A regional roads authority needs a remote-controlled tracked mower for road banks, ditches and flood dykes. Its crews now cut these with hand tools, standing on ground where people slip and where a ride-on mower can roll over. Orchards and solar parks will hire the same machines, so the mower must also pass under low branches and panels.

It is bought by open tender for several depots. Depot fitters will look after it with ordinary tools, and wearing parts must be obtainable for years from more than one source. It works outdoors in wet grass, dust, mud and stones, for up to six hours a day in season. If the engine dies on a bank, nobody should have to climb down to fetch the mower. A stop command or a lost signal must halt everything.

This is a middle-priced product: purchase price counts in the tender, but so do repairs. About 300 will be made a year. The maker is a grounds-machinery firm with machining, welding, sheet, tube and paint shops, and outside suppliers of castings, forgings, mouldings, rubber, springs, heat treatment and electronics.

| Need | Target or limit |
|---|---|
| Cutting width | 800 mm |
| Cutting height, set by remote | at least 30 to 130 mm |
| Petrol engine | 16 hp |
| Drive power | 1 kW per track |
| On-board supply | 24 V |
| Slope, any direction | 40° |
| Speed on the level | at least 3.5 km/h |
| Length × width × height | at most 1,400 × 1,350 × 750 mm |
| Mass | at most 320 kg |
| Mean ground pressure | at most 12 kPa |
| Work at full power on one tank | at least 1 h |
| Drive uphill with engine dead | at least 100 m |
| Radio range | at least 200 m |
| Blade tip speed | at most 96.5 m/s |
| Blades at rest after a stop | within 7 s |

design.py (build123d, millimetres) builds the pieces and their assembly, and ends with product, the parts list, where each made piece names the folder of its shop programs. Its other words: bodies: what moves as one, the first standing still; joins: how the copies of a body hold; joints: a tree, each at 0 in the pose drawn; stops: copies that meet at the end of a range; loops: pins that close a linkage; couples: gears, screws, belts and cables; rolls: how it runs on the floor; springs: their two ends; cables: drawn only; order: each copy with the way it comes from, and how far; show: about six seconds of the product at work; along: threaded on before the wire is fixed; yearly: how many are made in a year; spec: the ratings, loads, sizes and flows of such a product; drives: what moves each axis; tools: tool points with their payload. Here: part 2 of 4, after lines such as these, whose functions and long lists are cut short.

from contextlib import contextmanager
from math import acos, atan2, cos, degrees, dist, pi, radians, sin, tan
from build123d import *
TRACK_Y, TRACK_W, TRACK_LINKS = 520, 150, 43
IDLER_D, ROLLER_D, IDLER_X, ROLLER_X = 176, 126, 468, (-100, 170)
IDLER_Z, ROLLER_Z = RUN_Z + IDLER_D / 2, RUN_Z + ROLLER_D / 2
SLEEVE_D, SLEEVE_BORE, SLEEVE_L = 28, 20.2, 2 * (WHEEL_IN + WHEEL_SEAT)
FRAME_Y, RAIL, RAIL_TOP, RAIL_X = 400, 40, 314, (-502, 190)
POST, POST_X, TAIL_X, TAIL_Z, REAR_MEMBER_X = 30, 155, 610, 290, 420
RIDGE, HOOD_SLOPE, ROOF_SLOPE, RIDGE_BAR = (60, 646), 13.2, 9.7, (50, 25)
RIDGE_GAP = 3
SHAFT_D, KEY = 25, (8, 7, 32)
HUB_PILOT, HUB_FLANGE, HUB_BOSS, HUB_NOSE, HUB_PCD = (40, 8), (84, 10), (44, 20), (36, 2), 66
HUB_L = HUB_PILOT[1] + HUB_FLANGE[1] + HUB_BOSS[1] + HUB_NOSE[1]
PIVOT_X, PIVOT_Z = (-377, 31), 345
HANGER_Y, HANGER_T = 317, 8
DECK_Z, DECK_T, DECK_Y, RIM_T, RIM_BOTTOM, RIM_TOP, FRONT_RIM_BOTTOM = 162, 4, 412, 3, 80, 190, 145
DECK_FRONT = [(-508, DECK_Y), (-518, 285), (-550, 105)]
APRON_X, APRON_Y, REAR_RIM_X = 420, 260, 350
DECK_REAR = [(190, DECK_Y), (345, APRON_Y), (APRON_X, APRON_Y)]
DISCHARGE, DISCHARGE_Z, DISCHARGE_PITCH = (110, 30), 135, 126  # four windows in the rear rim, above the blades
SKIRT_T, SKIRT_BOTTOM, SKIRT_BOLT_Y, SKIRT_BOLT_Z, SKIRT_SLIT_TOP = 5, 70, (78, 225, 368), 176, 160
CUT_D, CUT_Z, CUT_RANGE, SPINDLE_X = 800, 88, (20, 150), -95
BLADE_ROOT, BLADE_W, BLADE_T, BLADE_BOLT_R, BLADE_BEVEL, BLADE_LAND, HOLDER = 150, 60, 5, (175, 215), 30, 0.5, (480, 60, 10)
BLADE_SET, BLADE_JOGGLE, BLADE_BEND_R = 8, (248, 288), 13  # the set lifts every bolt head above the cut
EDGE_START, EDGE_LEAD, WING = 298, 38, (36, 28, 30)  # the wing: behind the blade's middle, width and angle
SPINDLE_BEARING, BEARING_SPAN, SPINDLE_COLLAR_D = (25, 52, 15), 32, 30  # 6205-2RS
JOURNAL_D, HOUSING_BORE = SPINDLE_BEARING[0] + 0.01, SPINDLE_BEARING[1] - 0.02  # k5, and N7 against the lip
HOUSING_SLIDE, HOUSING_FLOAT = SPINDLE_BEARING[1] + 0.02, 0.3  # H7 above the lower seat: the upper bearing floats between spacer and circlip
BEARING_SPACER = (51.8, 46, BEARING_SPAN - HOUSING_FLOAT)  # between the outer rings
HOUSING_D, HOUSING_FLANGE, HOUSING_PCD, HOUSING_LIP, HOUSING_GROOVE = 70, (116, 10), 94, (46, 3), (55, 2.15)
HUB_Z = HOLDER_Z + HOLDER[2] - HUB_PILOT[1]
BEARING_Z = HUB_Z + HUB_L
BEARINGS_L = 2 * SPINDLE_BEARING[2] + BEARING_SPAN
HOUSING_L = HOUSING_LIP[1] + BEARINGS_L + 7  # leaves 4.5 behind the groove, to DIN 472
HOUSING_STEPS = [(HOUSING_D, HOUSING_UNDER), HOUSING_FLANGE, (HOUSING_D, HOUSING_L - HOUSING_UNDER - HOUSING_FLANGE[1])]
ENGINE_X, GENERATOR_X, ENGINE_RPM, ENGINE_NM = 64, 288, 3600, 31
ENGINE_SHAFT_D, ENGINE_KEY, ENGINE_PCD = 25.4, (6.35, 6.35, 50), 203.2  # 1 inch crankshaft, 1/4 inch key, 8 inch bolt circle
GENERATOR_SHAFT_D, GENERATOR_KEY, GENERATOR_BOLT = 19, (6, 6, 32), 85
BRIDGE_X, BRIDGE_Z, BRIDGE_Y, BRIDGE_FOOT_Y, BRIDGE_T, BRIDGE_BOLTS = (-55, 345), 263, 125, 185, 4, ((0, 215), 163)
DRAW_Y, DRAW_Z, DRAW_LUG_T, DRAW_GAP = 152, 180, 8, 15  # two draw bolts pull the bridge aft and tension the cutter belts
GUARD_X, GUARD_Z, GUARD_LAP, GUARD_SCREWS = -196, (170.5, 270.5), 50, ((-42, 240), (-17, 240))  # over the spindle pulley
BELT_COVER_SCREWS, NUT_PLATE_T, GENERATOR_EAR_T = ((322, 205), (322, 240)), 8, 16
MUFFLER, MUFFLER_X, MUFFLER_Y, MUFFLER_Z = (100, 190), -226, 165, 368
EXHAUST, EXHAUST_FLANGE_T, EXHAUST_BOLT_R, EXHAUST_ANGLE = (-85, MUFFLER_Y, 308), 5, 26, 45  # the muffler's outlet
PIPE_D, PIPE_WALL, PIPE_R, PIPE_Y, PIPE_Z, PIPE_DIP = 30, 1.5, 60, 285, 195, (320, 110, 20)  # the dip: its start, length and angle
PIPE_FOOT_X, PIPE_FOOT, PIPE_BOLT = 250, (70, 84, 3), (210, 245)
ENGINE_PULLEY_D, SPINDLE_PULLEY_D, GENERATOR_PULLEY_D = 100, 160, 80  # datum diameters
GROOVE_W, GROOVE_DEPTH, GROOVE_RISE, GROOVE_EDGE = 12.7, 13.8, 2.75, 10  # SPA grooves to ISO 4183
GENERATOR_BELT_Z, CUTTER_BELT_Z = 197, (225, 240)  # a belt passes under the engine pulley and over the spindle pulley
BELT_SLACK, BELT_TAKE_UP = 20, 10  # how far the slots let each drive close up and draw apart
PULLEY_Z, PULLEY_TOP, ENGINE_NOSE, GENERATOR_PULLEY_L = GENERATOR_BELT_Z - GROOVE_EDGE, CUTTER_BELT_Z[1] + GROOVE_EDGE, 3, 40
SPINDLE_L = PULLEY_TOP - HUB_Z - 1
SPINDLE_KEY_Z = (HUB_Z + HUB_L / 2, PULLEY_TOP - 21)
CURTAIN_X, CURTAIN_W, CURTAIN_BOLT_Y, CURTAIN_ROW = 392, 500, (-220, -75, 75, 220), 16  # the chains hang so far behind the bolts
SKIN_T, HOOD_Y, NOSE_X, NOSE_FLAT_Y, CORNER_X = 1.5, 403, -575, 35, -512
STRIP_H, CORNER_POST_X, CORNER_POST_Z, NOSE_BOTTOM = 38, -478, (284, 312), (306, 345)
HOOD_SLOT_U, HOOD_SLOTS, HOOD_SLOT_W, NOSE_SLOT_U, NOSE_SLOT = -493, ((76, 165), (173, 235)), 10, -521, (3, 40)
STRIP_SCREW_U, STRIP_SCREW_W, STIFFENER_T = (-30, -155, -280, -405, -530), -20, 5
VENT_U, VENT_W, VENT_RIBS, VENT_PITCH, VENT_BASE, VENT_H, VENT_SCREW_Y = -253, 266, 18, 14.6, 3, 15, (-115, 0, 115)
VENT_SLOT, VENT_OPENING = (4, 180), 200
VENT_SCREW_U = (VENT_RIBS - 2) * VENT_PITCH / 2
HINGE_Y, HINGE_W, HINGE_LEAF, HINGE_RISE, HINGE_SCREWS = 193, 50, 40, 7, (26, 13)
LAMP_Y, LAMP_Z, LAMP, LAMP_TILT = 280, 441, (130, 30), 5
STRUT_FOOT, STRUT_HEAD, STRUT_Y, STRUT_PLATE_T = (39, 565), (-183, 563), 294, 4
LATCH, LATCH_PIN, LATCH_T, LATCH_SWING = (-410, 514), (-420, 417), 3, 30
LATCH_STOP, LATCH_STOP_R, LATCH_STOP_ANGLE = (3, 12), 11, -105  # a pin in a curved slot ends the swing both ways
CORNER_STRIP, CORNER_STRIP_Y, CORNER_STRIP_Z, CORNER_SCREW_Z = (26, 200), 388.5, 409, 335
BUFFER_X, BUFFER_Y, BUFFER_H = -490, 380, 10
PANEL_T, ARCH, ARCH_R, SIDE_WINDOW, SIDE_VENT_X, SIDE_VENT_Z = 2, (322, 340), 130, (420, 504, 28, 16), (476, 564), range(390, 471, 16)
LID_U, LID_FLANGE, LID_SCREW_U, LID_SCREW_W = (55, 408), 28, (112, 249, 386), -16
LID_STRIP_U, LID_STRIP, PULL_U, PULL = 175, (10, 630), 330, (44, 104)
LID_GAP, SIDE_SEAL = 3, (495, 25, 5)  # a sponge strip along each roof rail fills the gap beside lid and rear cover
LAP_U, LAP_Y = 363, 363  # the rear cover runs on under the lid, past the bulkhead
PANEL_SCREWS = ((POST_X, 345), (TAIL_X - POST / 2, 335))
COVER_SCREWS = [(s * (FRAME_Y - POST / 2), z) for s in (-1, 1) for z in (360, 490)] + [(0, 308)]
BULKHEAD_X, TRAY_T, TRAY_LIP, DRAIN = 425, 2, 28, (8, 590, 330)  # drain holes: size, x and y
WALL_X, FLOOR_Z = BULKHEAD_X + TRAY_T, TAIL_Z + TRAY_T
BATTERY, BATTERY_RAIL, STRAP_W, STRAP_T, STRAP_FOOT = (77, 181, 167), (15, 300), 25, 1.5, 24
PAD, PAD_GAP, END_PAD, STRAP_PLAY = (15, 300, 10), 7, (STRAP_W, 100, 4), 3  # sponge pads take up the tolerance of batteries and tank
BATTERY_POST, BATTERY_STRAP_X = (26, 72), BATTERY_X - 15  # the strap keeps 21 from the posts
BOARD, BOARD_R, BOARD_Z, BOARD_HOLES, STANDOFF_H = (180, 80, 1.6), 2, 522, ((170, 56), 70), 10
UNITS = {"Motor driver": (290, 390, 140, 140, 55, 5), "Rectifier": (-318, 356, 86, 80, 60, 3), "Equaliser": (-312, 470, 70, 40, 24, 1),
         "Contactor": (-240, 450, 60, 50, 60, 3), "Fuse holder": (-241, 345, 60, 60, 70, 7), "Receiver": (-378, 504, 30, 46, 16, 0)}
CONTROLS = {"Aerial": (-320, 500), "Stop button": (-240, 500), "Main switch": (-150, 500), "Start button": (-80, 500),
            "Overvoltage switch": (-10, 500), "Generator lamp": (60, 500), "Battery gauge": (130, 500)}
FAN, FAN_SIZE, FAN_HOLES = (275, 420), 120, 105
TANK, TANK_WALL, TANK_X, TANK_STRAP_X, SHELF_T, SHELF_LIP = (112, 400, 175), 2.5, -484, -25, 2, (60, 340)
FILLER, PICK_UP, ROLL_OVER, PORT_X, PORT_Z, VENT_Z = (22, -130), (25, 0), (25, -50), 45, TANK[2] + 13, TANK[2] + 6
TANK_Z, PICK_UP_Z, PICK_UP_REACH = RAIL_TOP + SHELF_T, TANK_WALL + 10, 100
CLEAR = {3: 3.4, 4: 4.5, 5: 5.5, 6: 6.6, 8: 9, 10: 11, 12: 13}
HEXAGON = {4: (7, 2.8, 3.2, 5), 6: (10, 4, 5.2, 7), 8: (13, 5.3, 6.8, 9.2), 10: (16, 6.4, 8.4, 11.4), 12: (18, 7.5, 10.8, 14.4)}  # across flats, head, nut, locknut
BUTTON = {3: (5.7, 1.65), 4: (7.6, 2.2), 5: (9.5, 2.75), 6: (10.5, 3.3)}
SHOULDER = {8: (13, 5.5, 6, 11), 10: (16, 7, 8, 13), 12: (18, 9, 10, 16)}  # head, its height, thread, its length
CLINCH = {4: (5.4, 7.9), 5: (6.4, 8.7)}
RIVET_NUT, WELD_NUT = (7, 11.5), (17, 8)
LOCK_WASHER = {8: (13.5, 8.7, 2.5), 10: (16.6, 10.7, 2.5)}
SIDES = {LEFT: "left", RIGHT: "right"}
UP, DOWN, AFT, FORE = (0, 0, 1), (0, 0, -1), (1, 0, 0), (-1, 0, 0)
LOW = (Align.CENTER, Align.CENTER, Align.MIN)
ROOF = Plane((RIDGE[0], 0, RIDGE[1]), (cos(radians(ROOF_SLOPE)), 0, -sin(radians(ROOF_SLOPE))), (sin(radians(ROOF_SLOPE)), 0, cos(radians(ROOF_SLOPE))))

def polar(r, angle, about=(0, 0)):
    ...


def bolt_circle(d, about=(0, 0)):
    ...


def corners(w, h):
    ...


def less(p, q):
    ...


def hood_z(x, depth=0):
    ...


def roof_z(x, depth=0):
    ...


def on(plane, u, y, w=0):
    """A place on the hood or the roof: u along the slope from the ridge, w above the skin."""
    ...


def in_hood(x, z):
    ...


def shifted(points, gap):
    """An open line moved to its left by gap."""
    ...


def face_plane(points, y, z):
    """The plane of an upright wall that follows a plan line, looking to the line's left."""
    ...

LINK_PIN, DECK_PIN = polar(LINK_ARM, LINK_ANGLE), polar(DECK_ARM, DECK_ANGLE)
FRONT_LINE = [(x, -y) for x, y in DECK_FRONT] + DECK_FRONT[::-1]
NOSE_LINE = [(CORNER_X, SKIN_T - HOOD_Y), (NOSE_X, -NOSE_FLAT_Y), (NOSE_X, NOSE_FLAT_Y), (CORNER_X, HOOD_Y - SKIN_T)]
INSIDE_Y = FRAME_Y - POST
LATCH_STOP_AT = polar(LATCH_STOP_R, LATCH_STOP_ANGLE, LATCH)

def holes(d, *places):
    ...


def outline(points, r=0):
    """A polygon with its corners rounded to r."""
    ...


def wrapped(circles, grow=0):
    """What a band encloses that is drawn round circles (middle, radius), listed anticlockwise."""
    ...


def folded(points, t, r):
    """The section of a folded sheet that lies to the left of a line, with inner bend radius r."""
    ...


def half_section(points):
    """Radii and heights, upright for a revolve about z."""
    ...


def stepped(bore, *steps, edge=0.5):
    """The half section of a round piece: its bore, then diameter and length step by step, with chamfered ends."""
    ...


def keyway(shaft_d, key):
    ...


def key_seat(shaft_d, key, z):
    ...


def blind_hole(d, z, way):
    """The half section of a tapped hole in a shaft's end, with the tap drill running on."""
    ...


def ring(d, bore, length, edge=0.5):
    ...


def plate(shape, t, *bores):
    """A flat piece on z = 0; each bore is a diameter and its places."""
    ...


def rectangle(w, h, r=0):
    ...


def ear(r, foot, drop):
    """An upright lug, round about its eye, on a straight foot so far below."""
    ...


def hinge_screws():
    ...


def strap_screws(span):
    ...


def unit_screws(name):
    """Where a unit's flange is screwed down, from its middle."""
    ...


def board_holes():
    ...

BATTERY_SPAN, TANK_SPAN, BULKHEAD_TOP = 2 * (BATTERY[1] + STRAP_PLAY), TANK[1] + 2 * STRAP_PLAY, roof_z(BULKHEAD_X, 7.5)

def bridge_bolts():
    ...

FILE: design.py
def make_deck_plate():
    """Its origin lies on the spindle's axis."""
    right = DECK_FRONT[::-1] + DECK_REAR
    with BuildPart() as deck:
        with BuildSketch():
            add(outline([less(p, (SPINDLE_X, 0)) for p in right + [(x, -y) for x, y in right[::-1]]], 6))
            holes(HOUSING_D + 0.4, (0, 0))
            holes(CLEAR[8], *bolt_circle(HOUSING_PCD))
            holes(CLEAR[10], *[less(p, (SPINDLE_X, 0)) for p in (*bridge_bolts(), PIPE_BOLT)])
            holes(CLEAR[6], *[(CURTAIN_X - SPINDLE_X, y) for y in CURTAIN_BOLT_Y])
        extrude(amount=DECK_T)
    return deck.part


def skirt_bolts(gap=0):
    """Planes on the front rim's inner face, or so far ahead of it."""
    return [face_plane(FRONT_LINE, s * y, SKIRT_BOLT_Z).offset(gap) for y in SKIRT_BOLT_Y for s in SIDES]


def make_front_rim():
    with BuildPart() as rim:
        extrude(folded(FRONT_LINE, RIM_T, 4), RIM_TOP - FRONT_RIM_BOTTOM, dir=UP)
        with Locations(*[Pos(0, 0, -FRONT_RIM_BOTTOM) * Location(p) for p in skirt_bolts()]):
            Cylinder(CLEAR[8] / 2, 30, mode=Mode.SUBTRACT)
    return rim.part


def make_side_rim():
    """The right one; the left one is the same piece turned over."""
    with BuildPart() as rim:
        extrude(folded([DECK_FRONT[0]] + DECK_REAR, RIM_T, 4), DECK_Z - RIM_BOTTOM, dir=UP)
    return rim.part


def make_rear_rim():
    """Shuts the deck behind the blades down to the side rims' edge; clippings leave by its windows"""
    with BuildPart() as rim:
        with BuildSketch():
            Rectangle(2 * APRON_Y, DECK_Z - DECK_T - RIM_BOTTOM, align=(Align.CENTER, Align.MIN))
            with Locations((0, DISCHARGE_Z - RIM_BOTTOM)):
                with GridLocations(DISCHARGE_PITCH, 0, 4, 1):
                    RectangleRounded(*DISCHARGE, 8, mode=Mode.SUBTRACT)
        extrude(amount=RIM_T)
    return rim.part


def make_deck_lug():
    return plate(ear(12, (-18, 18), DRAW_Z - DECK_Z), DRAW_LUG_T, (CLEAR[8], (0, 0)))


def make_bridge_lug():
    return plate(ear(12, (-15, 15), DRAW_Z - DECK_Z - BRIDGE_T), DRAW_LUG_T, (8, (0, 0)))


def make_skirt():
    """A rubber strip, slit into five flaps."""
    line = shifted(FRONT_LINE, RIM_T)
    with BuildPart() as skirt:
        extrude(folded(line, SKIRT_T, 10), RIM_TOP - SKIRT_BOTTOM, dir=UP)
        with Locations(*[Pos(0, 0, -SKIRT_BOTTOM) * Location(p) for p in skirt_bolts()]):
            Cylinder(CLEAR[8] / 2, 30, mode=Mode.SUBTRACT)
        for a, b, c in zip(line, line[1:], line[2:]):
            with Locations(*[Plane((*b, 0), (*less(end, b), 0), UP) * Pos(1) for end in (a, c)]):
                Box(5, 30, SKIRT_SLIT_TOP - SKIRT_BOTTOM, align=LOW, mode=Mode.SUBTRACT)
    return skirt.part


def make_hanger():
    return plate(ear(17, (-50, 50), PIVOT_Z + DECK_PIN[1] - DECK_Z), HANGER_T, (10, (0, 0)))


def housing_bore():
    """Diameters and heights from the lip up: the lower bearing's tight seat, and its lead-in from the sliding bore."""
    seat_end = HOUSING_LIP[1] + SPINDLE_BEARING[2]
    return [(HOUSING_BORE, HOUSING_LIP[1]), (HOUSING_BORE, seat_end - 1), (HOUSING_SLIDE, seat_end)]


def make_spindle_housing():
    bore, clip, (groove_d, groove_w) = HOUSING_SLIDE / 2, HOUSING_LIP[1] + BEARINGS_L + HOUSING_FLOAT, HOUSING_GROOVE
    with BuildPart() as housing:
        revolve(stepped(HOUSING_LIP[0], *HOUSING_STEPS))
        revolve(half_section([(0, HOUSING_LIP[1]), *[(d / 2, z) for d, z in housing_bore()], (bore, clip), (groove_d / 2, clip), (groove_d / 2, clip + groove_w),
                              (bore, clip + groove_w), (bore, HOUSING_L - 0.5), (bore + 0.5, HOUSING_L), (0, HOUSING_L)]), mode=Mode.SUBTRACT)
        with Locations(*bolt_circle(HOUSING_PCD)):
            Cylinder(CLEAR[8] / 2, HOUSING_L, align=LOW, mode=Mode.SUBTRACT)
    return housing.part


def make_bearing_spacer():
    return ring(*BEARING_SPACER)


SPINDLE_STUB = HUB_L - 0.5 + SPINDLE_BEARING[2]


def make_spindle():
    with BuildPart() as spindle:
        revolve(stepped(0, (JOURNAL_D, SPINDLE_STUB), (SPINDLE_COLLAR_D, BEARING_SPAN), (JOURNAL_D, SPINDLE_L - SPINDLE_STUB - BEARING_SPAN), edge=1))
        for z in SPINDLE_KEY_Z:
            extrude(key_seat(SHAFT_D, KEY, z - HUB_Z - 0.5), KEY[1], mode=Mode.SUBTRACT)
        for z, way in ((0, 1), (SPINDLE_L, -1)):
            revolve(blind_hole(10, z, way), mode=Mode.SUBTRACT)
    return spindle.part


def make_blade_holder():
    with BuildSketch() as shape:
        RectangleRounded(*HOLDER[:2], 12)
        Circle(HUB_FLANGE[0] / 2 + 8)
    return plate(shape.sketch, HOLDER[2], (HUB_PILOT[0] + 0.3, (0, 0)), (8, *bolt_circle(HUB_PCD)), (10.5, *[(s * r, 0) for r in BLADE_BOLT_R for s in (-1, 1)]))


BLADE_TIP = (CUT_D ** 2 / 4 - EDGE_LEAD ** 2) ** 0.5


def make_blade():
    """Its origin lies on the spindle's axis. It turns clockwise from above, so the edge at -y leads; the wing behind it draws the grass up"""
    t, knee = BLADE_T, (WING[0], 0)
    side = [(BLADE_ROOT, BLADE_SET), (BLADE_JOGGLE[0], BLADE_SET), (BLADE_JOGGLE[1], 0), (BLADE_TIP, 0)]
    bevel = [(-EDGE_LEAD, 0), (0, 0), (0, t), ((t - BLADE_LAND) / tan(radians(BLADE_BEVEL)) - EDGE_LEAD, t), (-EDGE_LEAD, BLADE_LAND)]
    with BuildPart() as blade:
        extrude(Plane.XZ * folded(side, t, BLADE_BEND_R), BLADE_W / 2, both=True)
        extrude(Plane.YZ.offset(EDGE_START) * outline(bevel), BLADE_TIP - EDGE_START, dir=AFT)
        extrude(Plane.YZ.offset(EDGE_START) * folded([(0, 0), knee, polar(*WING[1:], knee)], t, BLADE_BEND_R), BLADE_TIP - EDGE_START - 5, dir=AFT)
        with Locations(*[(r, 0, BLADE_SET) for r in BLADE_BOLT_R]):
            Cylinder(10.5 / 2, t, align=LOW, mode=Mode.SUBTRACT)
    return blade.part


def groove_angle(datum_d):
    return 38 if datum_d > 118 else 34


def groove(datum_d, z):
    r, foot = datum_d / 2 + GROOVE_RISE, GROOVE_W / 2 - GROOVE_DEPTH * tan(radians(groove_angle(datum_d) / 2))
    return half_section([(r, z - GROOVE_W / 2), (r, z + GROOVE_W / 2), (r - GROOVE_DEPTH, z + foot), (r - GROOVE_DEPTH, z - foot)])


# Pulleys, from the end where the washer sits: datum diameter, rim width, hub diameter and length, shaft, key, grooves
PULLEYS = {
    "engine": (ENGINE_PULLEY_D, PULLEY_TOP - PULLEY_Z, (42, ENGINE_NOSE), ENGINE_SHAFT_D, ENGINE_KEY, [z - PULLEY_Z for z in (GENERATOR_BELT_Z, *CUTTER_BELT_Z)]),
    "generator": (GENERATOR_PULLEY_D, 2 * GROOVE_EDGE, (38, GENERATOR_PULLEY_L - 2 * GROOVE_EDGE), GENERATOR_SHAFT_D, GENERATOR_KEY, [GROOVE_EDGE]),
    "spindle": (SPINDLE_PULLEY_D, PULLEY_TOP - CUTTER_BELT_Z[0] + GROOVE_EDGE, (HUB_NOSE[0], CUTTER_BELT_Z[0] - GROOVE_EDGE - BEARING_Z - BEARINGS_L), SHAFT_D, KEY,
                [PULLEY_TOP - z for z in CUTTER_BELT_Z[::-1]]),
}


def pulley(datum_d, width, hub, shaft_d, key, grooves):
    with BuildPart() as piece:
        revolve(stepped(shaft_d + 0.02, (datum_d + 2 * GROOVE_RISE, width), hub))
        for z in grooves:
            revolve(groove(datum_d, z), mode=Mode.SUBTRACT)
        extrude(keyway(shaft_d, key), width + hub[1], mode=Mode.SUBTRACT)
    return piece.part


def make_engine_pulley():
    return pulley(*PULLEYS["engine"])


def make_generator_pulley():
    return pulley(*PULLEYS["generator"])


def make_spindle_pulley():
    return pulley(*PULLEYS["spindle"])


def belt(span, first_d, second_d):
    """Bought XPA belt, 12.7 x 9, round a pulley at the origin and one along x"""
    wheels, foot = [((0, 0), first_d / 2), ((span, 0), second_d / 2)], GROOVE_W / 2 - 9 * tan(radians(19))
    with BuildPart() as piece:
        with BuildSketch(Plane.XZ):
            add(outline([(-first_d / 2 - GROOVE_RISE + u, z) for u, z in ((0, -GROOVE_W / 2), (9, -foot), (9, foot), (0, GROOVE_W / 2))]))
        sweep(path=wrapped(wheels).faces()[0].outer_wire())
    return piece.part


def make_bridge():
    """Carries engine and generator; its slots tension the belts. The origin lies on the deck under the crankshaft"""
    h, t, y = BRIDGE_Z - DECK_Z - BRIDGE_T, BRIDGE_T, BRIDGE_Y - BRIDGE_T
    with BuildPart() as bridge:
        extrude(Plane.YZ.offset(BRIDGE_X[0] - ENGINE_X) * folded([(-BRIDGE_FOOT_Y, 0), (-y, 0), (-y, h), (y, h), (y, 0), (BRIDGE_FOOT_Y, 0)], t, t), BRIDGE_X[1] - BRIDGE_X[0], dir=AFT)
        with BuildSketch():
            Circle(30)
            with Locations(*bolt_circle(ENGINE_PCD)):
                Circle(CLEAR[10] / 2)
            slot, shift = BELT_SLACK + BELT_TAKE_UP, (BELT_SLACK - BELT_TAKE_UP) / 2
            with Locations(*[less(p, (ENGINE_X - shift, 0)) for p in bridge_bolts()]):
                SlotCenterToCenter(slot, CLEAR[10])
            with Locations((GENERATOR_X - ENGINE_X - shift, 0)):
                SlotCenterToCenter(slot, 44)
                with Locations((0, -GENERATOR_BOLT), (0, GENERATOR_BOLT)):
                    SlotCenterToCenter(slot, CLEAR[10])
        extrude(amount=h + t, mode=Mode.SUBTRACT)
        with BuildSketch(Plane.XZ):
            with Locations(*[less(p, (ENGINE_X, DECK_Z)) for p in GUARD_SCREWS + BELT_COVER_SCREWS]):
                Circle(CLINCH[5][0] / 2)
        extrude(amount=BRIDGE_Y, both=True, mode=Mode.SUBTRACT)
    return bridge.part


def make_nut_plate():
    """Slides under the bridge with the generator, whose bolts are thus tightened from above"""
    ends = [(0, s * GENERATOR_BOLT) for s in SIDES]
    with BuildSketch() as shape:
        for end in ends:
            add(wrapped([((0, 0), 26), (end, 13)]))
    return plate(shape.sketch, NUT_PLATE_T, (30, (0, 0)), (10, *ends))


def make_belt_guard():
    """A hood over the spindle pulley; its sides lap the bridge's walls. Its origin is the middle of its upper front edge"""
    t, y, drop, top = SKIN_T, BRIDGE_Y + SKIN_T, GUARD_Z[0] - GUARD_Z[1], BRIDGE_X[0] - GUARD_X
    with BuildPart() as guard:
        extrude(Plane.YZ.offset(3 * t) * folded([(y, drop), (y, 0), (-y, 0), (-y, drop)], t, t), top + GUARD_LAP - 3 * t, dir=AFT)
        extrude(Plane.XZ * folded([(top, 0), (0, 0), (0, drop)], t, t), y - 3 * t, both=True)
        with Locations((top, 0, 0)):
            Box(2 * GUARD_LAP, 2 * y, 16, align=(Align.MIN, Align.CENTER, Align.CENTER), mode=Mode.SUBTRACT)
        with BuildSketch(Plane.XZ):
            with Locations(*[less(p, (GUARD_X, GUARD_Z[1])) for p in GUARD_SCREWS]):
                Circle(CLEAR[5] / 2)
        extrude(amount=y, both=True, mode=Mode.SUBTRACT)
    return guard.part


def make_belt_cover():
    """Shuts the bridge behind the generator pulley. Its origin lies under the middle of the bridge's end"""
    t, y, back = SKIN_T, BRIDGE_Y + SKIN_T, 2 * SKIN_T
    with BuildPart() as cover:
        extrude(folded([(-GUARD_LAP, -y), (back, -y), (back, y), (-GUARD_LAP, y)], t, t), BRIDGE_Z - GUARD_Z[0], dir=UP)
        with BuildSketch(Plane.XZ):
            with Locations(*[less(p, (BRIDGE_X[1], GUARD_Z[0])) for p in BELT_COVER_SCREWS]):
                Circle(CLEAR[5] / 2)
        extrude(amount=y, both=True, mode=Mode.SUBTRACT)
    return cover.part


def exhaust_bolts(about=(0, 0)):
    return [polar(s * EXHAUST_BOLT_R, EXHAUST_ANGLE + 90, about) for s in (-1, 1)]


def exhaust_flange():
    with BuildSketch() as shape:
        for end in exhaust_bolts():
            add(wrapped([((0, 0), PIPE_D / 2 + 7), (end, 9)]))
    return shape.sketch


def make_pipe_flange():
    return plate(exhaust_flange(), EXHAUST_FLANGE_T, (PIPE_D + 0.3, (0, 0)), (CLEAR[6], *exhaust_bolts()))


def pipe_corners():
    """The tailpipe's line from the muffler's outlet: down, out past the bridge, aft over the deck, and down past its edge."""
    y, z, dip = PIPE_Y - EXHAUST[1], PIPE_Z - EXHAUST[2], PIPE_DIP[0] - EXHAUST[0]
    end = polar(PIPE_DIP[1], -PIPE_DIP[2], (dip, z))
    return [(0, 0, -1), (0, 0, z), (y / tan(radians(EXHAUST_ANGLE)), y, z), (dip, y, z), (end[0], y, end[1])]


def make_tailpipe():
    line = pipe_corners()
    with BuildPart() as pipe:
        with BuildLine() as path:
            FilletPolyline(*line, radius=PIPE_R)
        with BuildSketch(Plane(line[0])):
            Circle(PIPE_D / 2)
            Circle(PIPE_D / 2 - PIPE_WALL, mode=Mode.SUBTRACT)
        sweep(path=path.line)
    return pipe.part


def make_pipe_foot():
    """A saddle under the tailpipe, slotted like the bridge. Its origin lies on the deck under the pipe"""
    (length, w, t), h = PIPE_FOOT, PIPE_Z - DECK_Z
    with BuildPart() as foot:
        extrude(Plane.XZ.offset(-PIPE_D / 2 - 6) * folded([(-length, 0), (0, 0), (0, h)], t, t), w, dir=(0, -1, 0))
        with Locations((0, 0, h)):
            Cylinder(PIPE_D / 2, 4 * t, rotation=(0, 90, 0), mode=Mode.SUBTRACT)
        with BuildSketch():
            with Locations(less(PIPE_BOLT, (PIPE_FOOT_X - (BELT_SLACK - BELT_TAKE_UP) / 2, PIPE_Y))):
                SlotCenterToCenter(BELT_SLACK + BELT_TAKE_UP, CLEAR[10])
        extrude(amount=t, mode=Mode.SUBTRACT)
    return foot.part


def shaft_room(collar_d):
    r = collar_d / 2 + 0.1
    return half_section([(0, 0), (r, 0), (r, 30), (r + 6, 30), (r + 6, 40), (0, 40)])


def make_engine():
    """Bought. The mounting face is z = 0 and the cylinder points to -x; only its outline is drawn"""
    with BuildPart() as engine:
        revolve(half_section([(0, 0), (112, 0), (120, 20), (120, 62), (0, 62)]))
        with Locations((0, 0, 60)):
            add(extrude(rectangle(244, 236, 60), 112, mode=Mode.PRIVATE))
        with Locations((-190, 0, 110)):
            Box(150, 96, 90)
            with GridLocations(12, 0, 9, 1):
                Box(4, 136, 120)
        extrude(Plane.YZ.offset(-292) * Pos(0, 110) * rectangle(110, 100, 22), 30, dir=AFT)
        shroud = [((0, 0), 148), ((-185, 0), 78)]
        for z, grow in ((170, 0), (222, -3), (250, -26)):
            with BuildSketch(Plane.XY.offset(z)):
                add(wrapped(shroud, grow))
        loft(ruled=True)
        revolve(half_section([(0, 249), (108, 249), (98, 276), (40, 280), (0, 280)]))
        with Locations((0, 0, 276)):
            with PolarLocations(70, 20):
                Box(48, 6, 14, mode=Mode.SUBTRACT)
        with Locations((-185, -165, 150)):  # air filter over the carburettor
            add(extrude(rectangle(150, 100, 28), 78, taper=5, mode=Mode.PRIVATE))
        with Locations((-200, -115, 125)):
            Box(44, 140, 56)
        muffler, outlet = Plane.YZ.offset(MUFFLER_X - ENGINE_X) * Pos(MUFFLER_Y, MUFFLER_Z - BRIDGE_Z), Pos(Vector(EXHAUST) - Vector(ENGINE_X, 0, BRIDGE_Z))
        with Locations(muffler):
            add(revolve(stepped(0, MUFFLER, edge=8), mode=Mode.PRIVATE))
            with Locations((0, 0, -8)):  # its guard, over the top and the front end
                add(revolve(half_section([(0, 0), (59, 0), (59, MUFFLER[1]), (57.5, MUFFLER[1]), (57.5, 1.5), (10, 1.5), (10, 9), (0, 9)]), revolution_arc=180, mode=Mode.PRIVATE))
        with Locations((-250, 100, 105)):
            Cylinder(15, 130, rotation=(90, 0, 0))
        extrude(outlet * exhaust_flange(), 8, dir=UP)
        with Locations(outlet):
            Cylinder(PIPE_D / 2, 20, align=LOW)
            Cylinder(PIPE_D / 2 - PIPE_WALL, 60, align=LOW, mode=Mode.SUBTRACT)
            with Locations(*exhaust_bolts()):
                Cylinder(3, 8, align=LOW, mode=Mode.SUBTRACT)
        with Locations((88, -112, 55)):  # starter
            Cylinder(32, 120, align=LOW)
        with Locations(Plane((30, -112, 40), z_dir=(-0.3, -0.3, 1))):  # oil filler and dipstick, leaning forward under the hood
            add(revolve(stepped(0, (26, 170), (40, 18), edge=2), mode=Mode.PRIVATE))
        with Locations(Plane((-15, -100, 18), z_dir=(0, -1, 0))):  # oil drain valve, reaching out past the bridge
            add(revolve(stepped(0, (14, 70), (22, 18), (12, 16), edge=1), mode=Mode.PRIVATE))
        revolve(shaft_room(35), mode=Mode.SUBTRACT)
        with Locations(*bolt_circle(ENGINE_PCD)):
            Cylinder(5, 50, mode=Mode.SUBTRACT)
    return engine.part


def hanging_shaft(d, key, collar_d, length, thread):
    """A keyed shaft end that points down from a unit on the bridge; z = 0 is the bridge's top."""
    tip = PULLEY_Z + 0.5 - BRIDGE_Z
    collar = tip + length - 0.5
    with BuildPart() as shaft:
        revolve(half_section([(0, tip), (d / 2 - 1, tip), (d / 2, tip + 1), (d / 2, collar), (collar_d / 2, collar), (collar_d / 2, 30.1),
                              (collar_d / 2 + 6, 30.1), (collar_d / 2 + 6, 39.9), (0, 39.9)]))
        extrude(key_seat(d, key, collar - length / 2), key[1], mode=Mode.SUBTRACT)
        revolve(blind_hole(thread, tip, 1), mode=Mode.SUBTRACT)
    return shaft.part


ENGINE_PULLEY_L = PULLEY_TOP - PULLEY_Z + ENGINE_NOSE


def make_crankshaft():
    return hanging_shaft(ENGINE_SHAFT_D, ENGINE_KEY, 35, ENGINE_PULLEY_L, 10)


def make_generator():  # bought
    with BuildPart() as case:
        for s in SIDES:
            extrude(wrapped([((0, 0), 66), ((0, s * GENERATOR_BOLT), 15)]), GENERATOR_EAR_T)
        revolve(half_section([(0, 0), (68, 0), (68, 40), (64, 40), (64, 80), (68, 80), (68, 112), (58, 125), (0, 125)]))
        with Locations((0, 0, 125)):
            with PolarLocations(38, 16):
                Box(30, 5, 8, mode=Mode.SUBTRACT)
        revolve(shaft_room(25), mode=Mode.SUBTRACT)
        with Locations((0, -GENERATOR_BOLT), (0, GENERATOR_BOLT)):
            Cylinder(CLEAR[10] / 2, GENERATOR_EAR_T, align=LOW, mode=Mode.SUBTRACT)
    return case.part


def make_generator_shaft():
    return hanging_shaft(GENERATOR_SHAFT_D, GENERATOR_KEY, 25, GENERATOR_PULLEY_L, 8)


def make_chain_curtain():
    """Bought: three-link chains on a bar that is bolted under the deck"""
    with BuildSketch() as link:
        SlotOverall(28, 14, rotation=90)
        SlotOverall(21, 7, rotation=90, mode=Mode.SUBTRACT)
    with BuildPart() as chain:
        for k, plane in enumerate((Plane.YZ, Plane.XZ, Plane.YZ)):
            extrude(Pos(0, 0, -15 - 21.5 * k) * (plane * link.sketch), 1.7, both=True)
    with BuildPart() as curtain:
        extrude(Pos(CURTAIN_ROW / 2, 0) * rectangle(CURTAIN_ROW + 20, CURTAIN_W), -3)
        with Locations(*[(0, y) for y in CURTAIN_BOLT_Y]):
            Cylinder(CLEAR[6] / 2, 8, mode=Mode.SUBTRACT)
        with Locations(*[(CURTAIN_ROW, y) for y in range(-240, 241, 20)]):
            add(chain.part)
    return curtain.part


# ---------------------------------------------------------------- hood
def vent_screws():
    return [(k * VENT_SCREW_U, y) for k in (-1, 0, 1) for y in VENT_SCREW_Y if k or y]


def strip_holes():
    return [(u, STRIP_SCREW_W) for u in STRIP_SCREW_U]

def make_hood():
    """Drawn on its own top face from the ridge; each side strip runs on into a corner post."""
    t, flat, bend = SKIN_T, HOOD_Y - 2 * SKIN_T, 2 * SKIN_T
    corner, nose = (in_hood(x, hood_z(x))[0] for x in (CORNER_X, NOSE_X))
    side = [(-RIDGE_GAP, -bend), (corner, -bend), in_hood(CORNER_X, CORNER_POST_Z[1] - 8), in_hood(CORNER_X + 6, CORNER_POST_Z[0]), in_hood(CORNER_X + 12, CORNER_POST_Z[1]),
            in_hood(CORNER_POST_X, CORNER_POST_Z[1] + 4), in_hood(CORNER_POST_X, hood_z(CORNER_POST_X, STRIP_H + 14)),
            in_hood(CORNER_POST_X + 20, hood_z(CORNER_POST_X + 20, STRIP_H)), (-RIDGE_GAP, -STRIP_H)]
    with BuildPart() as hood:
        with BuildSketch(Plane.XY.offset(-t)):
            add(outline([(-RIDGE_GAP, -flat), (-RIDGE_GAP, flat), (corner, flat), (nose, NOSE_FLAT_Y), (nose, -NOSE_FLAT_Y), (corner, -flat)]))
            slots = [(HOOD_SLOT_U, 8 - HOOD_SLOTS[0][0], HOOD_SLOTS[0][0] - 8)]
            slots += [(u, s * a, s * b) for u, (a, b) in ((HOOD_SLOT_U, HOOD_SLOTS[0]), (HOOD_SLOT_U, HOOD_SLOTS[1]), (NOSE_SLOT_U, NOSE_SLOT)) for s in SIDES]
            for u, a, b in slots:
                with Locations((u, (a + b) / 2)):
                    RectangleRounded(HOOD_SLOT_W, abs(b - a), 1, mode=Mode.SUBTRACT)
            with Locations((VENT_U, 0)):
                RectangleRounded(VENT_OPENING, VENT_OPENING, 10, mode=Mode.SUBTRACT)
                holes(CLINCH[4][0], *vent_screws())
            holes(CLEAR[5], *[(-HINGE_SCREWS[0], y) for y in hinge_screws()])
        extrude(amount=t)
        for s in SIDES:
            with BuildSketch(Plane.YZ.offset(corner)):
                with Locations((s * flat, -bend)):
                    Circle(bend)
                    Circle(bend - t, mode=Mode.SUBTRACT)
                    Rectangle(bend, bend, align=(Align.MIN if s > 0 else Align.MAX, Align.MIN), mode=Mode.INTERSECT)
            extrude(amount=-RIDGE_GAP - corner)
            with BuildSketch(Plane.XZ.offset(-s * (HOOD_Y - t / 2))):
                add(outline(side))
                holes(CLEAR[5], *strip_holes())
                holes(CLEAR[6], in_hood(*LATCH))
                holes(LATCH_STOP[0] + 1, in_hood(*LATCH_STOP_AT))
            extrude(amount=t / 2, both=True)
    return hood.part


def lamp_planes():
    return [Location(face_plane(NOSE_LINE, s * LAMP_Y, LAMP_Z)) * Rot(0, 0, s * LAMP_TILT) for s in SIDES]


def corner_plane(s, z):
    return face_plane(NOSE_LINE, s * CORNER_STRIP_Y, z)


def make_corner_strip():
    """Covers the seam between nose and corner post."""
    return plate(rectangle(*CORNER_STRIP, 2), SKIN_T, (CLEAR[4], (0, CORNER_SCREW_Z - CORNER_STRIP_Z)))


def make_nose():
    """Two facets and a flat middle, with a window for each lamp. The origin lies on the floor under its tip."""
    line = [less(p, (NOSE_X, 0)) for p in NOSE_LINE]
    front = [(y, hood_z(x, SKIN_T) - 1.5 * (abs(y) > NOSE_FLAT_Y)) for x, y in NOSE_LINE] + [(y, NOSE_BOTTOM[abs(y) == NOSE_FLAT_Y]) for _, y in NOSE_LINE[::-1]]
    with BuildPart() as nose:
        extrude(folded(shifted(line, -SKIN_T), SKIN_T, 2), RIDGE[1], dir=UP)
        extrude(Plane.YZ * outline(front), 100, both=True, mode=Mode.INTERSECT)
        for at in lamp_planes():
            extrude(Pos(-NOSE_X, 0, 0) * at * rectangle(*LAMP, 3), 5, both=True, mode=Mode.SUBTRACT)
        with Locations(*[Pos(-NOSE_X, 0, 0) * Location(corner_plane(s, CORNER_SCREW_Z)) for s in SIDES]):
            Cylinder(CLINCH[4][0] / 2, 10, mode=Mode.SUBTRACT)
    return nose.part


def make_hood_rib():
    """Doubles the hood under the hinges"""
    return plate(rectangle(36, 2 * INSIDE_Y, 4), STIFFENER_T, (5, *[(0, y) for y in hinge_screws()]))


def make_stiffener():
    """Lies behind a side strip and takes its screws"""
    front, rear, w = STRIP_SCREW_U[-1] - 14, STRIP_SCREW_U[0] + 14, STRIP_SCREW_W
    return plate(outline([(front, w - 17), (rear, w - 17), (rear, w + 14), (front, w + 14)], 4), STIFFENER_T, (5, *strip_holes()), (6, in_hood(*LATCH)),
                 (LATCH_STOP[0], in_hood(*LATCH_STOP_AT)))


def make_strut_ear():
    """Its long foot spreads the gas spring's push over the skin"""
    return plate(ear(11, (-110, 110), -in_hood(*STRUT_HEAD)[1] - SKIN_T), STRUT_PLATE_T, (6, (0, 0)))


def make_hood_foot():
    """The right one, between corner post and nose; the left one is the same piece turned over"""
    (x0, y0), (x1, y1) = shifted(NOSE_LINE, -SKIN_T)[2:]
    half = HOOD_Y - SKIN_T - BUFFER_Y
    nose = [(x0 + (x1 - x0) * (BUFFER_Y + y - y0) / (y1 - y0) - BUFFER_X, y) for y in (half, -half)]
    return plate(outline([(12, -half), (12, half), *nose]), STIFFENER_T)


def vent_section():
    """The extruded profile: a base with its row of pointed ribs."""
    half, points = (VENT_RIBS - 1) * VENT_PITCH / 2, []
    for k in range(VENT_RIBS):
        u = half - k * VENT_PITCH
        points += [(u + 3.2, VENT_BASE), (u + 0.9, VENT_H), (u - 0.9, VENT_H), (u - 3.2, VENT_BASE)]
    return [(-half - 3.2, 0), (half + 3.2, 0), *points]


def vent_slots():
    return [k * VENT_PITCH for k in range(-6, 7)]


def make_vent_cover():
    with BuildPart() as cover:
        extrude(Plane.XZ * outline(vent_section()), VENT_W / 2, both=True)
        with BuildSketch():
            with Locations(*[(u, 0) for u in vent_slots()]):
                SlotOverall(VENT_SLOT[1], VENT_SLOT[0], rotation=90)
            with Locations(*vent_screws()):
                Circle(CLEAR[4] / 2)
        extrude(amount=VENT_BASE, mode=Mode.SUBTRACT)
    return cover.part


def hinge_leaf(way, slope):
    """Half of a bought hinge, on the skin's plane with the ridge as origin. The tail's half (way 1) has the outer knuckles and the pin."""
    pin, third = (-way * HINGE_RISE * sin(radians(slope)), HINGE_RISE * cos(radians(slope))), HINGE_W / 6
    knuckles = [(-3 * third, -third - 0.2), (third + 0.2, 3 * third)] if way > 0 else [(-third, third)]
    with BuildPart() as leaf:
        with BuildSketch():
            with Locations((way * (HINGE_LEAF + 8) / 2, 0)):
                RectangleRounded(HINGE_LEAF - 8, HINGE_W, 3)
        extrude(amount=6)
        for a, b in knuckles:
            with BuildSketch(Plane.XZ.offset(-b)):
                add(wrapped([(pin, 6.3), ((way * 11, 3.5), 2.4)]))
            extrude(amount=b - a)
        with Locations((pin[0], 0, pin[1])):
            Cylinder(3 if way > 0 else 3.05, HINGE_W, rotation=(90, 0, 0), mode=Mode.ADD if way > 0 else Mode.SUBTRACT)
        with Locations(*[(way * HINGE_SCREWS[0], k * HINGE_SCREWS[1], 6) for k in (-1, 1)]):
            CounterSinkHole(CLEAR[5] / 2, 5.6, 7, 90)
    return leaf.part


def make_latch():
    """Hangs from a side strip. As the hood comes down, the keeper's pin meets the ramp and pushes the hook aside. With the hood pressed
    onto its buffers, as drawn, the barb passes 1 under the pin; let go, the gas springs lift the hood and the pin lies behind the barb."""
    x, z = less(LATCH_PIN, LATCH)
    down = degrees(atan2(z, x))
    hook = [polar(aft, down + 90, polar(out, down, (x, z))) for aft, out in ((-14, 6), (-7, 36), (12, 9), (10, 5), (6, 5), (4, 7.5), (-4.4, 7.5), (-4.4, -10))]
    with BuildPart() as latch:
        with BuildSketch():
            add(outline([(9, 9), (-9, 9), (-10, -24), (-27, -38), *hook, (-3, -32), (9, -16)], 1))
            holes(6.2, (0, 0))
            with BuildLine(mode=Mode.PRIVATE) as swing:
                CenterArc((0, 0), LATCH_STOP_R, LATCH_STOP_ANGLE, LATCH_SWING)
            SlotArc(swing.edge(), LATCH_STOP[0] + 0.3, mode=Mode.SUBTRACT)
        extrude(amount=LATCH_T)
    return latch.part


def make_lamp():
    """Bought. The bezel lies on z = 0 with the lens sunk into it."""
    with BuildPart() as lamp:
        extrude(rectangle(LAMP[0] + 8, LAMP[1] + 8, 4), 2)
        extrude(rectangle(LAMP[0] - 0.6, LAMP[1] - 0.6, 3), -16)
        extrude(Pos(0, 0, 2) * rectangle(LAMP[0] - 6, LAMP[1] - 8, 3), -5, taper=30, mode=Mode.SUBTRACT)
    return lamp.part


# ---------------------------------------------------------------- tail
def make_side_panel():
    """Its origin is the middle of the drive's arch."""
    rear, low = TAIL_X + SKIN_T, RAIL_TOP + 8
    front = [(122, low), (116, 470), (100, 550), (72, roof_z(RIDGE[0], STRIP_H))]
    top = [(RIDGE[0] + 2, roof_z(RIDGE[0] + 2)), (rear, roof_z(rear)), (rear, TAIL_Z + 1), (ARCH[0], TAIL_Z + 1), (ARCH[0], low)]
    with BuildPart() as panel:
        with BuildSketch() as sketch:
            add(outline([less(p, ARCH) for p in front + top]))
            Circle(ARCH_R, mode=Mode.SUBTRACT)
            with Locations(less(SIDE_WINDOW, ARCH)):
                RectangleRounded(*SIDE_WINDOW[2:], 2, mode=Mode.SUBTRACT)
            a, b = SIDE_VENT_X
            for row, z in enumerate(SIDE_VENT_Z):
                for start, end in ([(a, b)] if row % 2 else [(a, (a + b) / 2 - 6), ((a + b) / 2 + 6, b)]):
                    with Locations(less(((start + end) / 2, z), ARCH)):
                        SlotOverall(end - start, 7, mode=Mode.SUBTRACT)
            holes(CLEAR[5], *[less(p, ARCH) for p in (*PANEL_SCREWS, *[on(ROOF, u, 0, LID_SCREW_W)[::2] for u in LID_SCREW_U])])
        extrude(amount=PANEL_T)
    return panel.part


LID_Y = INSIDE_Y - LID_GAP


def make_lid():
    """Drawn on its own top face from the ridge; its flanges hang between the roof rails."""
    with BuildPart() as lid:
        extrude(Plane.YZ.offset(LID_U[0]) * folded([(LID_Y, -LID_FLANGE), (LID_Y, 0), (-LID_Y, 0), (-LID_Y, -LID_FLANGE)], SKIN_T, SKIN_T), LID_U[1] - LID_U[0], dir=AFT)
        with BuildSketch():
            with Locations((PULL_U, 0)):
                RectangleRounded(*PULL, 4)
        extrude(amount=-SKIN_T, mode=Mode.SUBTRACT)
        with BuildSketch(Plane.XZ):
            with Locations(*[(u, LID_SCREW_W) for u in LID_SCREW_U]):
                Circle(CLINCH[5][0] / 2)
        extrude(amount=FRAME_Y, both=True, mode=Mode.SUBTRACT)
    return lid.part


def make_lid_seal():
    """Bought. It sits astride the bulkhead's top edge, and is drawn as the rear cover presses it, to 4.5"""
    top = [(x, roof_z(BULKHEAD_X + x, 2 * SKIN_T) - BULKHEAD_TOP) for x in (TRAY_T + 2, -2)]
    with BuildPart() as seal:
        extrude(Plane.XZ * outline([(-2, -8), (0, -8), (0, 0), (TRAY_T, 0), (TRAY_T, -8), (TRAY_T + 2, -8), *top]), INSIDE_Y - 6, both=True)
    return seal.part


def make_side_seal():
    """Bought, and drawn at its free thickness; the lid screws pierce it. It runs along x from 0, under y = 0"""
    length, h, t = SIDE_SEAL
    return plate(Pos(length / 2, -h / 2 - 1) * rectangle(length, h), t, (7, *[(u - LID_U[0], LID_SCREW_W) for u in LID_SCREW_U]))


def make_lid_strip():
    return plate(rectangle(*LID_STRIP, 3), SKIN_T)


def make_pull():
    """Bought recessed pull; its rim lies on z = 0."""
    with BuildPart() as pull:
        extrude(rectangle(PULL[0] + 10, PULL[1] + 10, 6), 1.5)
        extrude(rectangle(PULL[0] - 0.4, PULL[1] - 0.4, 4), -16)
        extrude(Pos(0, 0, 1.5) * rectangle(PULL[0] - 5, PULL[1] - 5, 3), -15.5, mode=Mode.SUBTRACT)
    return pull.part


def fan_screws():
    return [(FAN[0] + y, FAN[1] + z) for y, z in corners(FAN_HOLES, FAN_HOLES)]


def make_rear_cover():
    """The roof's last band, onto which the lid sheds its rain, and the control panel. Its origin is the middle of its lower inner edge."""
    x, z = on(ROOF, LAP_U, 0, -SKIN_T)[::2]
    knee, lid_end = roof_z(TAIL_X + SKIN_T, SKIN_T) - TAIL_Z, on(ROOF, LID_U[1] + 1, 0)[0] - TAIL_X
    with BuildPart() as cover:
        extrude(Plane.XZ * folded([(SKIN_T, 0), (SKIN_T, knee), (x - TAIL_X, z - TAIL_Z)], SKIN_T, SKIN_T), FRAME_Y - 0.5, both=True)
        with Locations(*[(0, s * (LID_Y + POST), knee - 4) for s in SIDES]):
            Box(400, 2 * POST, 100, align=LOW, mode=Mode.SUBTRACT)
        with Locations(*[(lid_end, s * (LAP_Y + POST), knee) for s in SIDES]):
            Box(100, 2 * POST, 100, align=(Align.MAX, Align.CENTER, Align.MIN), mode=Mode.SUBTRACT)
        with BuildSketch(Plane.YZ.shift_origin((0, 0, -TAIL_Z))):  # controls, fan and screws
            for d, places in ((22.3, CONTROLS.values()), (CLEAR[5], COVER_SCREWS), (CLEAR[4], fan_screws())):
                with Locations(*places):
                    Circle(d / 2)
            for rise in range(-48, 49, 12):
                with Locations((FAN[0], FAN[1] + rise)):
                    SlotOverall(2 * (57 ** 2 - rise ** 2) ** 0.5 // 1, 7)
        extrude(amount=SKIN_T, mode=Mode.SUBTRACT)
    return cover.part


def strap(span, height):
    """A hat-shaped strap over a load so wide and high"""
    x, foot = span / 2, span / 2 + STRAP_T + STRAP_FOOT
    with BuildPart() as piece:
        extrude(Plane.XZ * folded([(-foot, 0), (-x, 0), (-x, height), (x, height), (x, 0), (foot, 0)], STRAP_T, STRAP_T), STRAP_W / 2, both=True)
        with Locations(*[(u, 0) for u in strap_screws(span)]):
            Cylinder(CLEAR[5] / 2, 10, mode=Mode.SUBTRACT)
    return piece.part


def make_tank_strap():
    return strap(TANK_SPAN, TANK[2] + PAD_GAP)


def make_battery_strap():
    return strap(BATTERY_SPAN, BATTERY[2] + PAD_GAP)


def make_pad():
    """Bought, and drawn at its free thickness"""
    return plate(rectangle(*PAD[:2]), PAD[2])


def make_end_pad():  # bought
    return plate(rectangle(*END_PAD[:2]), END_PAD[2])


def make_relay_board():
    return plate(rectangle(*BOARD[:2], BOARD_R), BOARD[2], (3.2, *board_holes()))


# ---------------------------------------------------------------- bought units
def make_fuel_tank():
    """The pick-up is a weighted hose that swings to the lowest corner. The float valve lets the tank breathe, and shuts when petrol reaches it."""
    top, foot = TANK[2], PICK_UP_Z
    with BuildPart() as tank:
        Box(*TANK, align=LOW)
        fillet(tank.edges(), 8)
        offset(amount=-TANK_WALL, mode=Mode.SUBTRACT)
        with Locations((*FILLER, top - 2)):
            Cylinder(20, 16, align=LOW)
            Cylinder(16, 40, mode=Mode.SUBTRACT)
        with Locations((*ROLL_OVER, top - 25)):
            Cylinder(12, 37, align=LOW)
        with Locations((*PICK_UP, top - 2)):
            Cylinder(9, 24, align=LOW)
        for (x, y), z, r in ((PICK_UP, PORT_Z, 9), (ROLL_OVER, VENT_Z, 3.5)):
            with Locations(Plane.YZ.offset(x) * Pos(y, z)):
                Cylinder(r, PORT_X - x, align=LOW)
        with Locations(Plane((PICK_UP[0], PICK_UP_REACH - 30, foot), z_dir=(0, 1, 0))):
            Cylinder(9, 30, align=LOW)
        for r, mode, end in ((4, Mode.ADD, PICK_UP_REACH - 20), (2.5, Mode.SUBTRACT, PICK_UP_REACH)):
            with BuildLine() as hose:
                FilletPolyline((*PICK_UP, PORT_Z), (*PICK_UP, foot), (PICK_UP[0], end, foot), radius=60)
            with BuildSketch(Plane((*PICK_UP, PORT_Z))):
                Circle(r)
            sweep(path=hose.line, mode=mode)
        with Locations((*ROLL_OVER, top - 25)):
            Cylinder(3, VENT_Z - top + 28, align=LOW, mode=Mode.SUBTRACT)
        for (x, y), z, r in ((PICK_UP, PORT_Z, 5), (ROLL_OVER, VENT_Z, 2)):
            with Locations(Plane.YZ.offset(x - 1) * Pos(y, z)):
                Cylinder(r, PORT_X, align=LOW, mode=Mode.SUBTRACT)
    return tank.part


def make_fuel_cap():
    with BuildPart() as cap:
        with BuildSketch():
            Circle(25)
            with PolarLocations(27, 10):
                Circle(4, mode=Mode.SUBTRACT)
        extrude(amount=16)
        Cylinder(20, 12, align=LOW, mode=Mode.SUBTRACT)
    return cap.part


def make_fuel_filter():
    with BuildPart() as body:
        revolve(stepped(4, (10, 10), (22, 30), (7, 14)))
        with Locations((15, 0, 22)):  # the tap's lever
            Box(14, 4, 18)
    return body.part


def make_battery():
    with BuildPart() as battery:
        Box(*BATTERY, align=LOW)
        fillet(battery.edges(), 3)
        with Locations(*[(BATTERY_POST[0], s * BATTERY_POST[1], BATTERY[2]) for s in SIDES]):
            Cylinder(7, 8, align=LOW)
    return battery.part


def unit_studs(name):
    """Where a unit's terminals stand on its top, across it and out from the wall; more than five stand in two rows."""
    w, _, d, count = UNITS[name][2:]
    return [((k - (count - 1) / 2) * w / count, d * (0.6 if count <= 5 else 0.4 if k % 2 else 0.8)) for k in range(count)]


def wall_unit(name, fins=0):
    """A boxed unit on a flange, with cooling fins on its face and terminals on its top."""
    w, h, d, studs = UNITS[name][2:]
    with BuildPart() as unit:
        add(plate(rectangle(w, h + 38, 3), 3, (CLEAR[4], *unit_screws(name))))
        extrude(rectangle(w, h, 3), d)
        if fins:
            with Locations((0, 0, d)):
                with GridLocations(w / (fins + 1), 0, fins, 1):
                    Box(w / (fins + 1) - 3, h, d / 2, mode=Mode.SUBTRACT)
        if studs:
            with Locations(*[(u, h / 2, out) for u, out in unit_studs(name)]):
                Cylinder(3.5, 16, rotation=(90, 0, 0))
    return unit.part


def control(*head):
    """A 22 mm panel device: the panel's face is z = 0, the head's steps stand above it."""
    with BuildPart() as device:
        with Locations((0, 0, -42)):
            add(revolve(stepped(0, (19, 30), (22, 12), *head, edge=1), mode=Mode.PRIVATE))
    return device.part


def make_fan():
    with BuildPart() as fan:
        add(plate(rectangle(FAN_SIZE, FAN_SIZE, 6), 25, (FAN_SIZE - 6, (0, 0)), (CLEAR[4], *corners(FAN_HOLES, FAN_HOLES))))
        Cylinder(21, 24, align=LOW)
        with Locations((0, 0, 12)):
            with PolarLocations(38, 7):
                Box(40, 26, 1.5, rotation=(35, 0, 0))
    return fan.part


def gland(d):
    r = d / 2
    with BuildPart() as piece:
        revolve(half_section([(0, -10), (r, -10), (r, 0), (r + 1, 0), (r + 1, 20), (r - 1, 25), (0, 25)]))
        for z, h in ((0, 5), (9, 10)):
            extrude(Pos(0, 0, z) * hexagon(d + 4), h)
        Cylinder(0.31 * d, 60, mode=Mode.SUBTRACT)
    return piece.part


# ---------------------------------------------------------------- standard parts
def hexagon(flats):
    return outline([polar(flats / 2 / cos(radians(30)), 60 * k) for k in range(6)])


def bolt(d, length):
    with BuildPart() as piece:
        extrude(hexagon(HEXAGON[d][0]), HEXAGON[d][1])
        revolve(half_section([(0, 0), (d / 2, 0), (d / 2, 0.6 - length), (d / 2 - 0.6, -length), (0, -length)]))
    return piece.part


def nut(d, flats, h, collar=0):
    with BuildPart() as piece:
        extrude(hexagon(flats), h)
        if collar:
            Cylinder(flats / 2 - 0.4, collar, align=LOW)
        Cylinder(d / 2, max(h, collar), align=LOW, mode=Mode.SUBTRACT)
    return piece.part


def locknut(d):
    return nut(d, HEXAGON[d][0], *HEXAGON[d][2:])


def thin_nut(d):
    return nut(d, HEXAGON[d][0], d / 2)


def socket_screw(profile, flats):
    top = max(z for _, z in profile)
    with BuildPart() as piece:
        revolve(half_section(profile))
        extrude(Pos(0, 0, top) * hexagon(flats), -0.45 * flats, mode=Mode.SUBTRACT)
    return piece.part


def button_screw(d, length):
    head, h = BUTTON[d]
    return socket_screw([(0, -length), (d / 2, -length), (d / 2, 0), (head / 2, 0), (head / 2, 0.15 * h), (0.42 * head, 0.6 * h), (0.25 * head, h), (0, h)], 0.55 * d // 0.5 * 0.5)


def countersunk_screw(length):
    return socket_screw([(0, -length), (2.5, -length), (2.5, -3.1), (5.6, 0), (0, 0)], 3)


def shoulder_screw(d, length):
    head, h, thread, run = SHOULDER[d]
    r = d / 2 - 0.02
    return socket_screw([(0, -length - run), (thread / 2, -length - run), (thread / 2, -length), (r, -length), (r, 0), (head / 2, 0), (head / 2, h - 0.8), (head / 2 - 0.8, h), (0, h)], d / 2)


def clinch_nut(d):
    with BuildPart() as piece:
        revolve(half_section([(d / 2, -0.9), (CLINCH[d][0] / 2, -0.9), (CLINCH[d][0] / 2, 0), (CLINCH[d][1] / 2, 0), (CLINCH[d][1] / 2, 2), (d / 2, 2)]))
    return piece.part


def make_rivet_nut():
    with BuildPart() as piece:
        revolve(half_section([(2.5, 0), (RIVET_NUT[0] / 2, 0), (RIVET_NUT[0] / 2, -RIVET_NUT[1]), (2.5, -RIVET_NUT[1])]))
    return piece.part


def inner_ring(bore, d, w):
    return ring(bore + 8.6, bore, w, 0)


def outer_ring(bore, d, w):
    """With its two seals, which lie a little under the faces."""
    a, b = bore / 2 + 4.6, d / 2 - 3.5
    with BuildPart() as piece:
        revolve(half_section([(a, 0.5), (b, 0.5), (b, 0), (d / 2, 0), (d / 2, w), (b, w), (b, w - 0.5), (a, w - 0.5)]))
    return piece.part


def circlip(groove_d, t):
    with BuildPart() as piece:
        with BuildSketch():
            Circle(groove_d / 2)
            Circle(groove_d / 2 - 4, mode=Mode.SUBTRACT)
            Rectangle(groove_d, 10, align=(Align.MIN, Align.CENTER), mode=Mode.SUBTRACT)
        extrude(amount=t)
    return piece.part


def parallel_key(w, h, length):
    with BuildPart() as piece:
        with BuildSketch(Plane.YZ):
            SlotOverall(length, w, rotation=90)
        extrude(amount=h)
    return piece.part


def threaded_rod(d, length):
    with BuildPart() as piece:
        Cylinder(d / 2, length, align=(Align.CENTER, Align.CENTER, Align.MAX))
    return piece.part


def buffer():
    with BuildPart() as piece:
        revolve(half_section([(0, 0), (10, 0), (8.4, -BUFFER_H), (0, -BUFFER_H)]))
    return piece.part


# ---------------------------------------------------------------- where each copy lies, in the order of assembly
places, bodies, joins, benches = {}, {"frame": []}, [], [[]]


def facing(at, way, x=None):
    """A place with its z along way."""
    return Location(Plane(at, x or (UP if abs(Vector(way).X) > 0.9 else Vector(0, 1, 0).cross(Vector(way)) if abs(Vector(way).Y) < 0.9 else AFT), way))


def upright(x, y, z, t, s, turn=0):
    """The place of a plate drawn in x and z, which lies between y and y + t on side s."""
    return Location(Plane((x, s * (y + t * (s > 0)), z), AFT, (0, -1, 0))) * Rot(0, 0, turn)


def across(x, y, z):
    """The place of a tube that runs to the right."""
    return Pos(x, y, z) * Rot(0, 0, 90)


def aimed(start, end, y):
    """The place of an actuator or a gas spring, with its x from one eye to the other."""
    return Pos(start[0], y, start[1]) * Rot(0, -degrees(atan2(*less(end, start)[::-1])), 0)


def step(names, way, travel):
    how = {"in_place": way} if isinstance(way, str) else {"path": way} if isinstance(way, list) else {"from": tuple(way), "travel": travel}
    benches[-1].append({"put": names, **how})


def copy(piece, body, at):
    places.setdefault(piece, []).append(at)
    bodies.setdefault(body, []).append(f"{piece}-{len(places[piece])}")
    return bodies[body][-1]


def put(piece, body, at, way=UP, travel=None, **joined):
    """One copy in one step; it comes from way, or along its own z if way is 1 or -1. Keywords name its joins."""
    name = copy(piece, body, at)
    step([name], Plane(at).z_dir * way if way in (1, -1) else way, travel or 150)
    joins.extend([name, other, kind] for kind, others in joined.items() for other in others)
    return name


def unit(fixed, moving, way, travel=150):
    """The two parts of a bought unit, each as piece, body and place."""
    names = [copy(*fixed), copy(*moving)]
    step(names, way, travel)
    return names


def screw(piece, body, at, way, travel=45):
    return put(piece, body, facing(tuple(at), tuple(way)), 1, travel)


def bolted(d, length, body, at, way, grip):
    """A bolt with its head at a place, and a locknut behind the grip."""
    screw(f"Bolt M{d}x{length}", body, at, way, length + 5)
    screw(f"Locknut M{d}", body, Vector(at) - Vector(way) * grip, -Vector(way), 25)


def end_bolt(d, body, at):
    """Holds a keyed hub on its turning shaft."""
    put(f"Lock washer M{d}", body, at, 1, 20)
    put(f"Bolt M{d}x20", body, at * Pos(0, 0, LOCK_WASHER[d][2]), 1, 30)


@contextmanager
def bench(name, way, travel=150):
    """What is built aside first, and then goes in as one."""
    benches.append([])
    yield
    steps = benches.pop()
    benches[-1].append({"group": name, "steps": steps})
    step(["@" + name], way, travel)


def axle_stations():
    return {"idler": (-IDLER_X, IDLER_Z), "front roller": (ROLLER_X[0], ROLLER_Z), "rear roller": (ROLLER_X[1], ROLLER_Z), "tail wheel": (IDLER_X, IDLER_Z)}


def sleeve(body, station, s, *welded):
    x, z = axle_stations()[station]
    return put("Axle sleeve", body, facing((x, s * (TRACK_Y - SLEEVE_L / 2), z), (0, s, 0)), 1, weld=welded)


def rivet_nut(host, at, way):
    put("Rivet nut M5", "frame", facing(at, tuple(way)), 1, 20, crimp=[host])


def wall(x, y, z, way=1):
    """A place on an upright sheet of the tail, looking aft (1) or forward (-1)."""
    return Location(Plane((x, y, z), (0, way, 0), (way, 0, 0)))


def unit_place(name):
    y, z = UNITS[name][:2]
    return wall(BULKHEAD_X, y, z, -1) if name == "Receiver" else wall(WALL_X, y, z)


def press_inserts(tray):
    for y, z in board_holes():
        put("Standoff", "frame", wall(BULKHEAD_X, y, BOARD_Z + z), -1, 20, press=[tray])
    for name in UNITS:
        for p in unit_screws(name):
            put("Clinch nut M4", "frame", unit_place(name) * Pos(*p, -TRAY_T) * Rot(180, 0, 0), 1, 20, press=[tray])
    for at, way in (*[((BATTERY_STRAP_X, y, TAIL_Z), DOWN) for y in strap_screws(BATTERY_SPAN)], ((TAIL_X - TRAY_T, *COVER_SCREWS[-1]), FORE)):
        put("Clinch nut M5", "frame", facing(at, way), 1, 20, press=[tray])
